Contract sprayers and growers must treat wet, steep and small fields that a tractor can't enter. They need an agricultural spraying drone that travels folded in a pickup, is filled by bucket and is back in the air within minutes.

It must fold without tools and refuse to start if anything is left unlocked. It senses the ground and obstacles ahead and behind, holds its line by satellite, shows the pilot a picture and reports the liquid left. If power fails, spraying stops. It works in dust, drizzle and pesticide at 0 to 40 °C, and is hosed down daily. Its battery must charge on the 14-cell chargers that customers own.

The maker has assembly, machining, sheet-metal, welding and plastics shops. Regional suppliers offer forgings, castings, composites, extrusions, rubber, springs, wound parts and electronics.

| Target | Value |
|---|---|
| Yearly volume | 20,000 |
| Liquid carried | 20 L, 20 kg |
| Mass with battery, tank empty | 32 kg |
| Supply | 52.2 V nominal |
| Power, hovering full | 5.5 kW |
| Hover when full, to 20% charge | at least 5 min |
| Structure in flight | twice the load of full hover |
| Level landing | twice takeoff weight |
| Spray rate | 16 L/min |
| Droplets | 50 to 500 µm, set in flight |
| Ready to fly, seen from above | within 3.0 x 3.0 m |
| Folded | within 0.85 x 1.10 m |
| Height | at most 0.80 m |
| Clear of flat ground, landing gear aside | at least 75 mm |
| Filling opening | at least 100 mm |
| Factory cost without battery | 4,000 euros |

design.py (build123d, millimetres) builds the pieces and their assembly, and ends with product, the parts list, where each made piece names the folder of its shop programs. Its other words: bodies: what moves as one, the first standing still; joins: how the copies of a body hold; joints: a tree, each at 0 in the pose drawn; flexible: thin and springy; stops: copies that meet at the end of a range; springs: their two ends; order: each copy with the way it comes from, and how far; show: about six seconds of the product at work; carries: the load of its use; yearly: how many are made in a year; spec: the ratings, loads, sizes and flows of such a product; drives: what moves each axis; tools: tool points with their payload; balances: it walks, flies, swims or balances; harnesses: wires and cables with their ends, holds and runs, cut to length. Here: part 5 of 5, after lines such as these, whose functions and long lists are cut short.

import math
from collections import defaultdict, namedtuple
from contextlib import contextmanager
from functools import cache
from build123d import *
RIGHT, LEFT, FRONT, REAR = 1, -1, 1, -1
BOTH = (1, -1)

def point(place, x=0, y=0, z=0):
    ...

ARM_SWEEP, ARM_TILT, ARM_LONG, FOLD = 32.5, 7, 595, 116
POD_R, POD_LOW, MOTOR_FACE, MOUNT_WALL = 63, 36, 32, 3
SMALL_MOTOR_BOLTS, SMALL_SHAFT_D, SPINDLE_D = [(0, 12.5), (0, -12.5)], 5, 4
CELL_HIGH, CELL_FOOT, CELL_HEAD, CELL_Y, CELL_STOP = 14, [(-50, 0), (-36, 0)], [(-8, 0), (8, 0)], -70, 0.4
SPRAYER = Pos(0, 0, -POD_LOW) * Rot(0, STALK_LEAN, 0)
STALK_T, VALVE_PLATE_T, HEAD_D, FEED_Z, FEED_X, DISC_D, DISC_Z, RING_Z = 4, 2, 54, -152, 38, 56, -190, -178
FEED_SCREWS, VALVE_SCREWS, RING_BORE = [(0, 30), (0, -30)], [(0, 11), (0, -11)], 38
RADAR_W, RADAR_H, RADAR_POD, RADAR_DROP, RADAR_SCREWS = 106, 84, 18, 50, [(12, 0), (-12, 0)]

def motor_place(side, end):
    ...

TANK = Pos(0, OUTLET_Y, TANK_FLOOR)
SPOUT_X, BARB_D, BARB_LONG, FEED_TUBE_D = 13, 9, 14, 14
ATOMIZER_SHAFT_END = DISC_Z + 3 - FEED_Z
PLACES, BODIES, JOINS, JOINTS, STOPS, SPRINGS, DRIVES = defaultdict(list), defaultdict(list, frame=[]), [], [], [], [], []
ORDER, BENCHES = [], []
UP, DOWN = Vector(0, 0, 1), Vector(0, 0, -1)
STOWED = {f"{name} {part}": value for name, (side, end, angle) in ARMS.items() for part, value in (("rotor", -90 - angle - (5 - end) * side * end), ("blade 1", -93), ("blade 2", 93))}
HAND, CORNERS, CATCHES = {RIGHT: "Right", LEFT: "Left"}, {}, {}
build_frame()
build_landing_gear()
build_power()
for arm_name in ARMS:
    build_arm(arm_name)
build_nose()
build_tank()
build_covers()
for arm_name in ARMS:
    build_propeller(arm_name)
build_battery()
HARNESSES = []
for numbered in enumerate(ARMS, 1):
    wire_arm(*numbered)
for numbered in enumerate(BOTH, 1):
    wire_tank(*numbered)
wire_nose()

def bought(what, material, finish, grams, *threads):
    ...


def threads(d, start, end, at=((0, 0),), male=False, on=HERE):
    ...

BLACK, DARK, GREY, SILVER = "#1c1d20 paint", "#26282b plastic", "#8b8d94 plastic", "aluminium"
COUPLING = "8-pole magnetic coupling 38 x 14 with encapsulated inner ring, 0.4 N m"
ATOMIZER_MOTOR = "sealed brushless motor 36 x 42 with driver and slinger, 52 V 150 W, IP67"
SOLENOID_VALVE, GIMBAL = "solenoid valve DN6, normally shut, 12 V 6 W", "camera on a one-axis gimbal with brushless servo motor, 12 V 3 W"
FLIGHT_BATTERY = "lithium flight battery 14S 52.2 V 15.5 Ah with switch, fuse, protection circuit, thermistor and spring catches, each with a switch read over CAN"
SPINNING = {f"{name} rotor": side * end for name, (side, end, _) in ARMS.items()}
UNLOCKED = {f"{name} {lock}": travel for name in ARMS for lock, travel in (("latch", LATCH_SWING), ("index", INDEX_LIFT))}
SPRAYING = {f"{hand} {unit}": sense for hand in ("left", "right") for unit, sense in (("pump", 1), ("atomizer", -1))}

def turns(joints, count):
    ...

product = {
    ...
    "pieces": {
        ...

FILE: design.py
        "Thrust ring": bought("silicon carbide thrust ring 4 x 10 x 3 with a flat", "ceramic", "#3b3c40 plastic", 0.6),
        "Pump bush": bought("flanged carbon-graphite bush 4 x 6 x 30", "graphite", "#3b3c40 plastic", 1),
        "Inner magnet": bought(COUPLING, "PP", DARK, 26),
        "Outer magnet": bought(COUPLING, "steel", "nickel", 50),
        "Atomizer motor": bought(ATOMIZER_MOTOR, "aluminium", BLACK, 135, *threads(3, 0, 7, SMALL_MOTOR_BOLTS)),
        "Atomizer shaft": bought(ATOMIZER_MOTOR, "stainless steel", "stainless steel", 8, *threads(3, ATOMIZER_SHAFT_END, ATOMIZER_SHAFT_END + 7)),
        "Valve": bought(SOLENOID_VALVE, "PP", DARK, 50, *threads(3, 0, 6.5, VALVE_SCREWS)),
        "Valve plunger": bought(SOLENOID_VALVE, "stainless steel", "stainless steel", 7),
        "Flow meter": bought("two-channel electromagnetic flow meter 12 V 2 W", "PP", DARK, 190),
        "Level sensor": bought("capacitive through-wall level sensor 5 V", "PP", DARK, 12),
        "Load cell": bought("bending beam load cell 30 kg with overload stop for ten times that", "aluminium", SILVER, 40, *threads(4, CELL_HIGH, 3, CELL_HEAD)),
        "Tank plug": bought("push-in blanking plug 16", "rubber EPDM", "#5a565e rubber", 5),
        "Filter screen": bought("strainer screen 24 x 100, 100 mesh", "stainless steel", "stainless steel", 8),
        "Feed plug": bought("push-in sealing plug 7", "rubber EPDM", "black rubber", 0.6),
        "Blind plug": bought("cavity plug 4", "rubber EPDM", "black rubber", 0.2),
        "Drain valve": bought("push-in umbrella drain valve 8", "rubber EPDM", "black rubber", 1),
        "Cap vent": bought("push-in breather valve 8", "rubber EPDM", "black rubber", 2),
        "Tie mount": bought("push-in cable tie mount for a 5 mm hole", "PA6", DARK, 0.6),
        "Grommet": bought("grommet 16 x 12", "rubber EPDM", "black rubber", 1),
        "Beam grommet": bought("grommet 18 x 15", "rubber EPDM", "black rubber", 0.8),
        "Box grommet": bought("grommet 24 x 21 for a 4.5 mm wall", "rubber EPDM", "black rubber", 1.4),
        "Battery": bought(FLIGHT_BATTERY, "PC", "#55575c plastic", 6600),
        "Battery catch": bought(FLIGHT_BATTERY, "PA6-GF30", DARK, 5),
        "Battery socket": bought("eight-blade floating battery connector 60 V 300 A", "PBT-GF30 V0", DARK, 130),
        "Front radar": bought("phased-array obstacle radar 24 V 12 W", "PC", GREY, 480),
        "Rear radar": bought("phased-array rear and terrain radar 12 V 8 W", "PC", GREY, 330, *threads(4, 0, 10, RADAR_SCREWS)),
        "Stereo camera": bought("dual stereo camera module 12 V 4 W", "aluminium", BLACK, 120),
        "Head lamp": bought("finned LED spot lamp 24 V 6 W with sealed M8 stud, IP67", "aluminium", BLACK, 32, *threads(8, 0, -13, male=True)),
        "Arm lamp": bought("red LED ring lamp for 50 mm tube, 12 V 2 W", "PC", "#e0283c plastic", 16),
        "Gimbal base": bought(GIMBAL, "aluminium", BLACK, 60),
        "Pilot camera": bought(GIMBAL, "aluminium", BLACK, 45),
        "Satellite antenna": bought("helical GNSS antenna with M12 stud", "PC", GREY, 45, *threads(12, 0, -9, male=True)),
        "Radio aerial": bought("2.4 and 5.8 GHz dual rod aerial with M8 stud", "PC", DARK, 16, *threads(8, 0, -13, male=True)),
        "Lock sensor": bought("Hall switch 5 V 30 mT, potted, with plug socket", "PBT-GF30", DARK, 4),  # sees 75 mT with the hook home, 8 mT with it lifted
    },
    "bodies": BODIES,
    "joins": JOINS,
    "joints": JOINTS,
    "stops": STOPS,
    "springs": SPRINGS,
    "drives": DRIVES,
    "harnesses": HARNESSES,
    "order": ORDER,
    "balances": True,
    "tools": [{"on": "Tank-1", "at": [0, -140, 450], "payload_kg": 20}],
    "carries": [{"on": ["Tank-1"], "newtons": 200}],
    "show": [
        {"move": {**turns(SPINNING, 1), "camera": -70, "left valve": 7, "right valve": 7}, "seconds": 0.8},
        {"move": {**turns(SPINNING, 4), **turns(SPRAYING, 4)}, "seconds": 2.5, "steady": True},
        {"move": {**{name: angle + STOWED[name] for name, angle in turns(SPINNING, 5).items()}, "camera": 0, "left valve": 0, "right valve": 0}, "seconds": 0.8},
        {"move": {**{name: angle for name, angle in STOWED.items() if name not in SPINNING}, **UNLOCKED}, "seconds": 0.7},
        *({"move": {f"{end} left arm": FOLD, f"{end} right arm": FOLD}, "seconds": 0.9} for end in ("rear", "front")),
        {"move": dict.fromkeys(UNLOCKED, 0), "seconds": 0.3},
    ],
    "spec": {"grams": 32000, "volts": 52.2, "watts": 5500,
             "flows": [{"of": "water", "bar": 1.7, "in": point(TANK, z=2), "out": point(motor_place(side, REAR) * SPRAYER, SPOUT_X, 0, FEED_Z - 17), "bore": 5,
                        "open": {f"{HAND[side].lower()} valve": 7}, "shut": {f"{HAND[side].lower()} valve": 0}} for side in BOTH],
             "loads": [{"on": "Motor base-1", "newtons": 260, "way": UP, "at": point(motor_place(RIGHT, REAR), z=MOTOR_FACE)},  # twice a rotor's thrust in hover
                       {"in": "Tank-1", "bar": 0.05}, {"in": "Tank cap-1", "bar": 0.05}]},  # the tank is vented, and bears only its own head
}
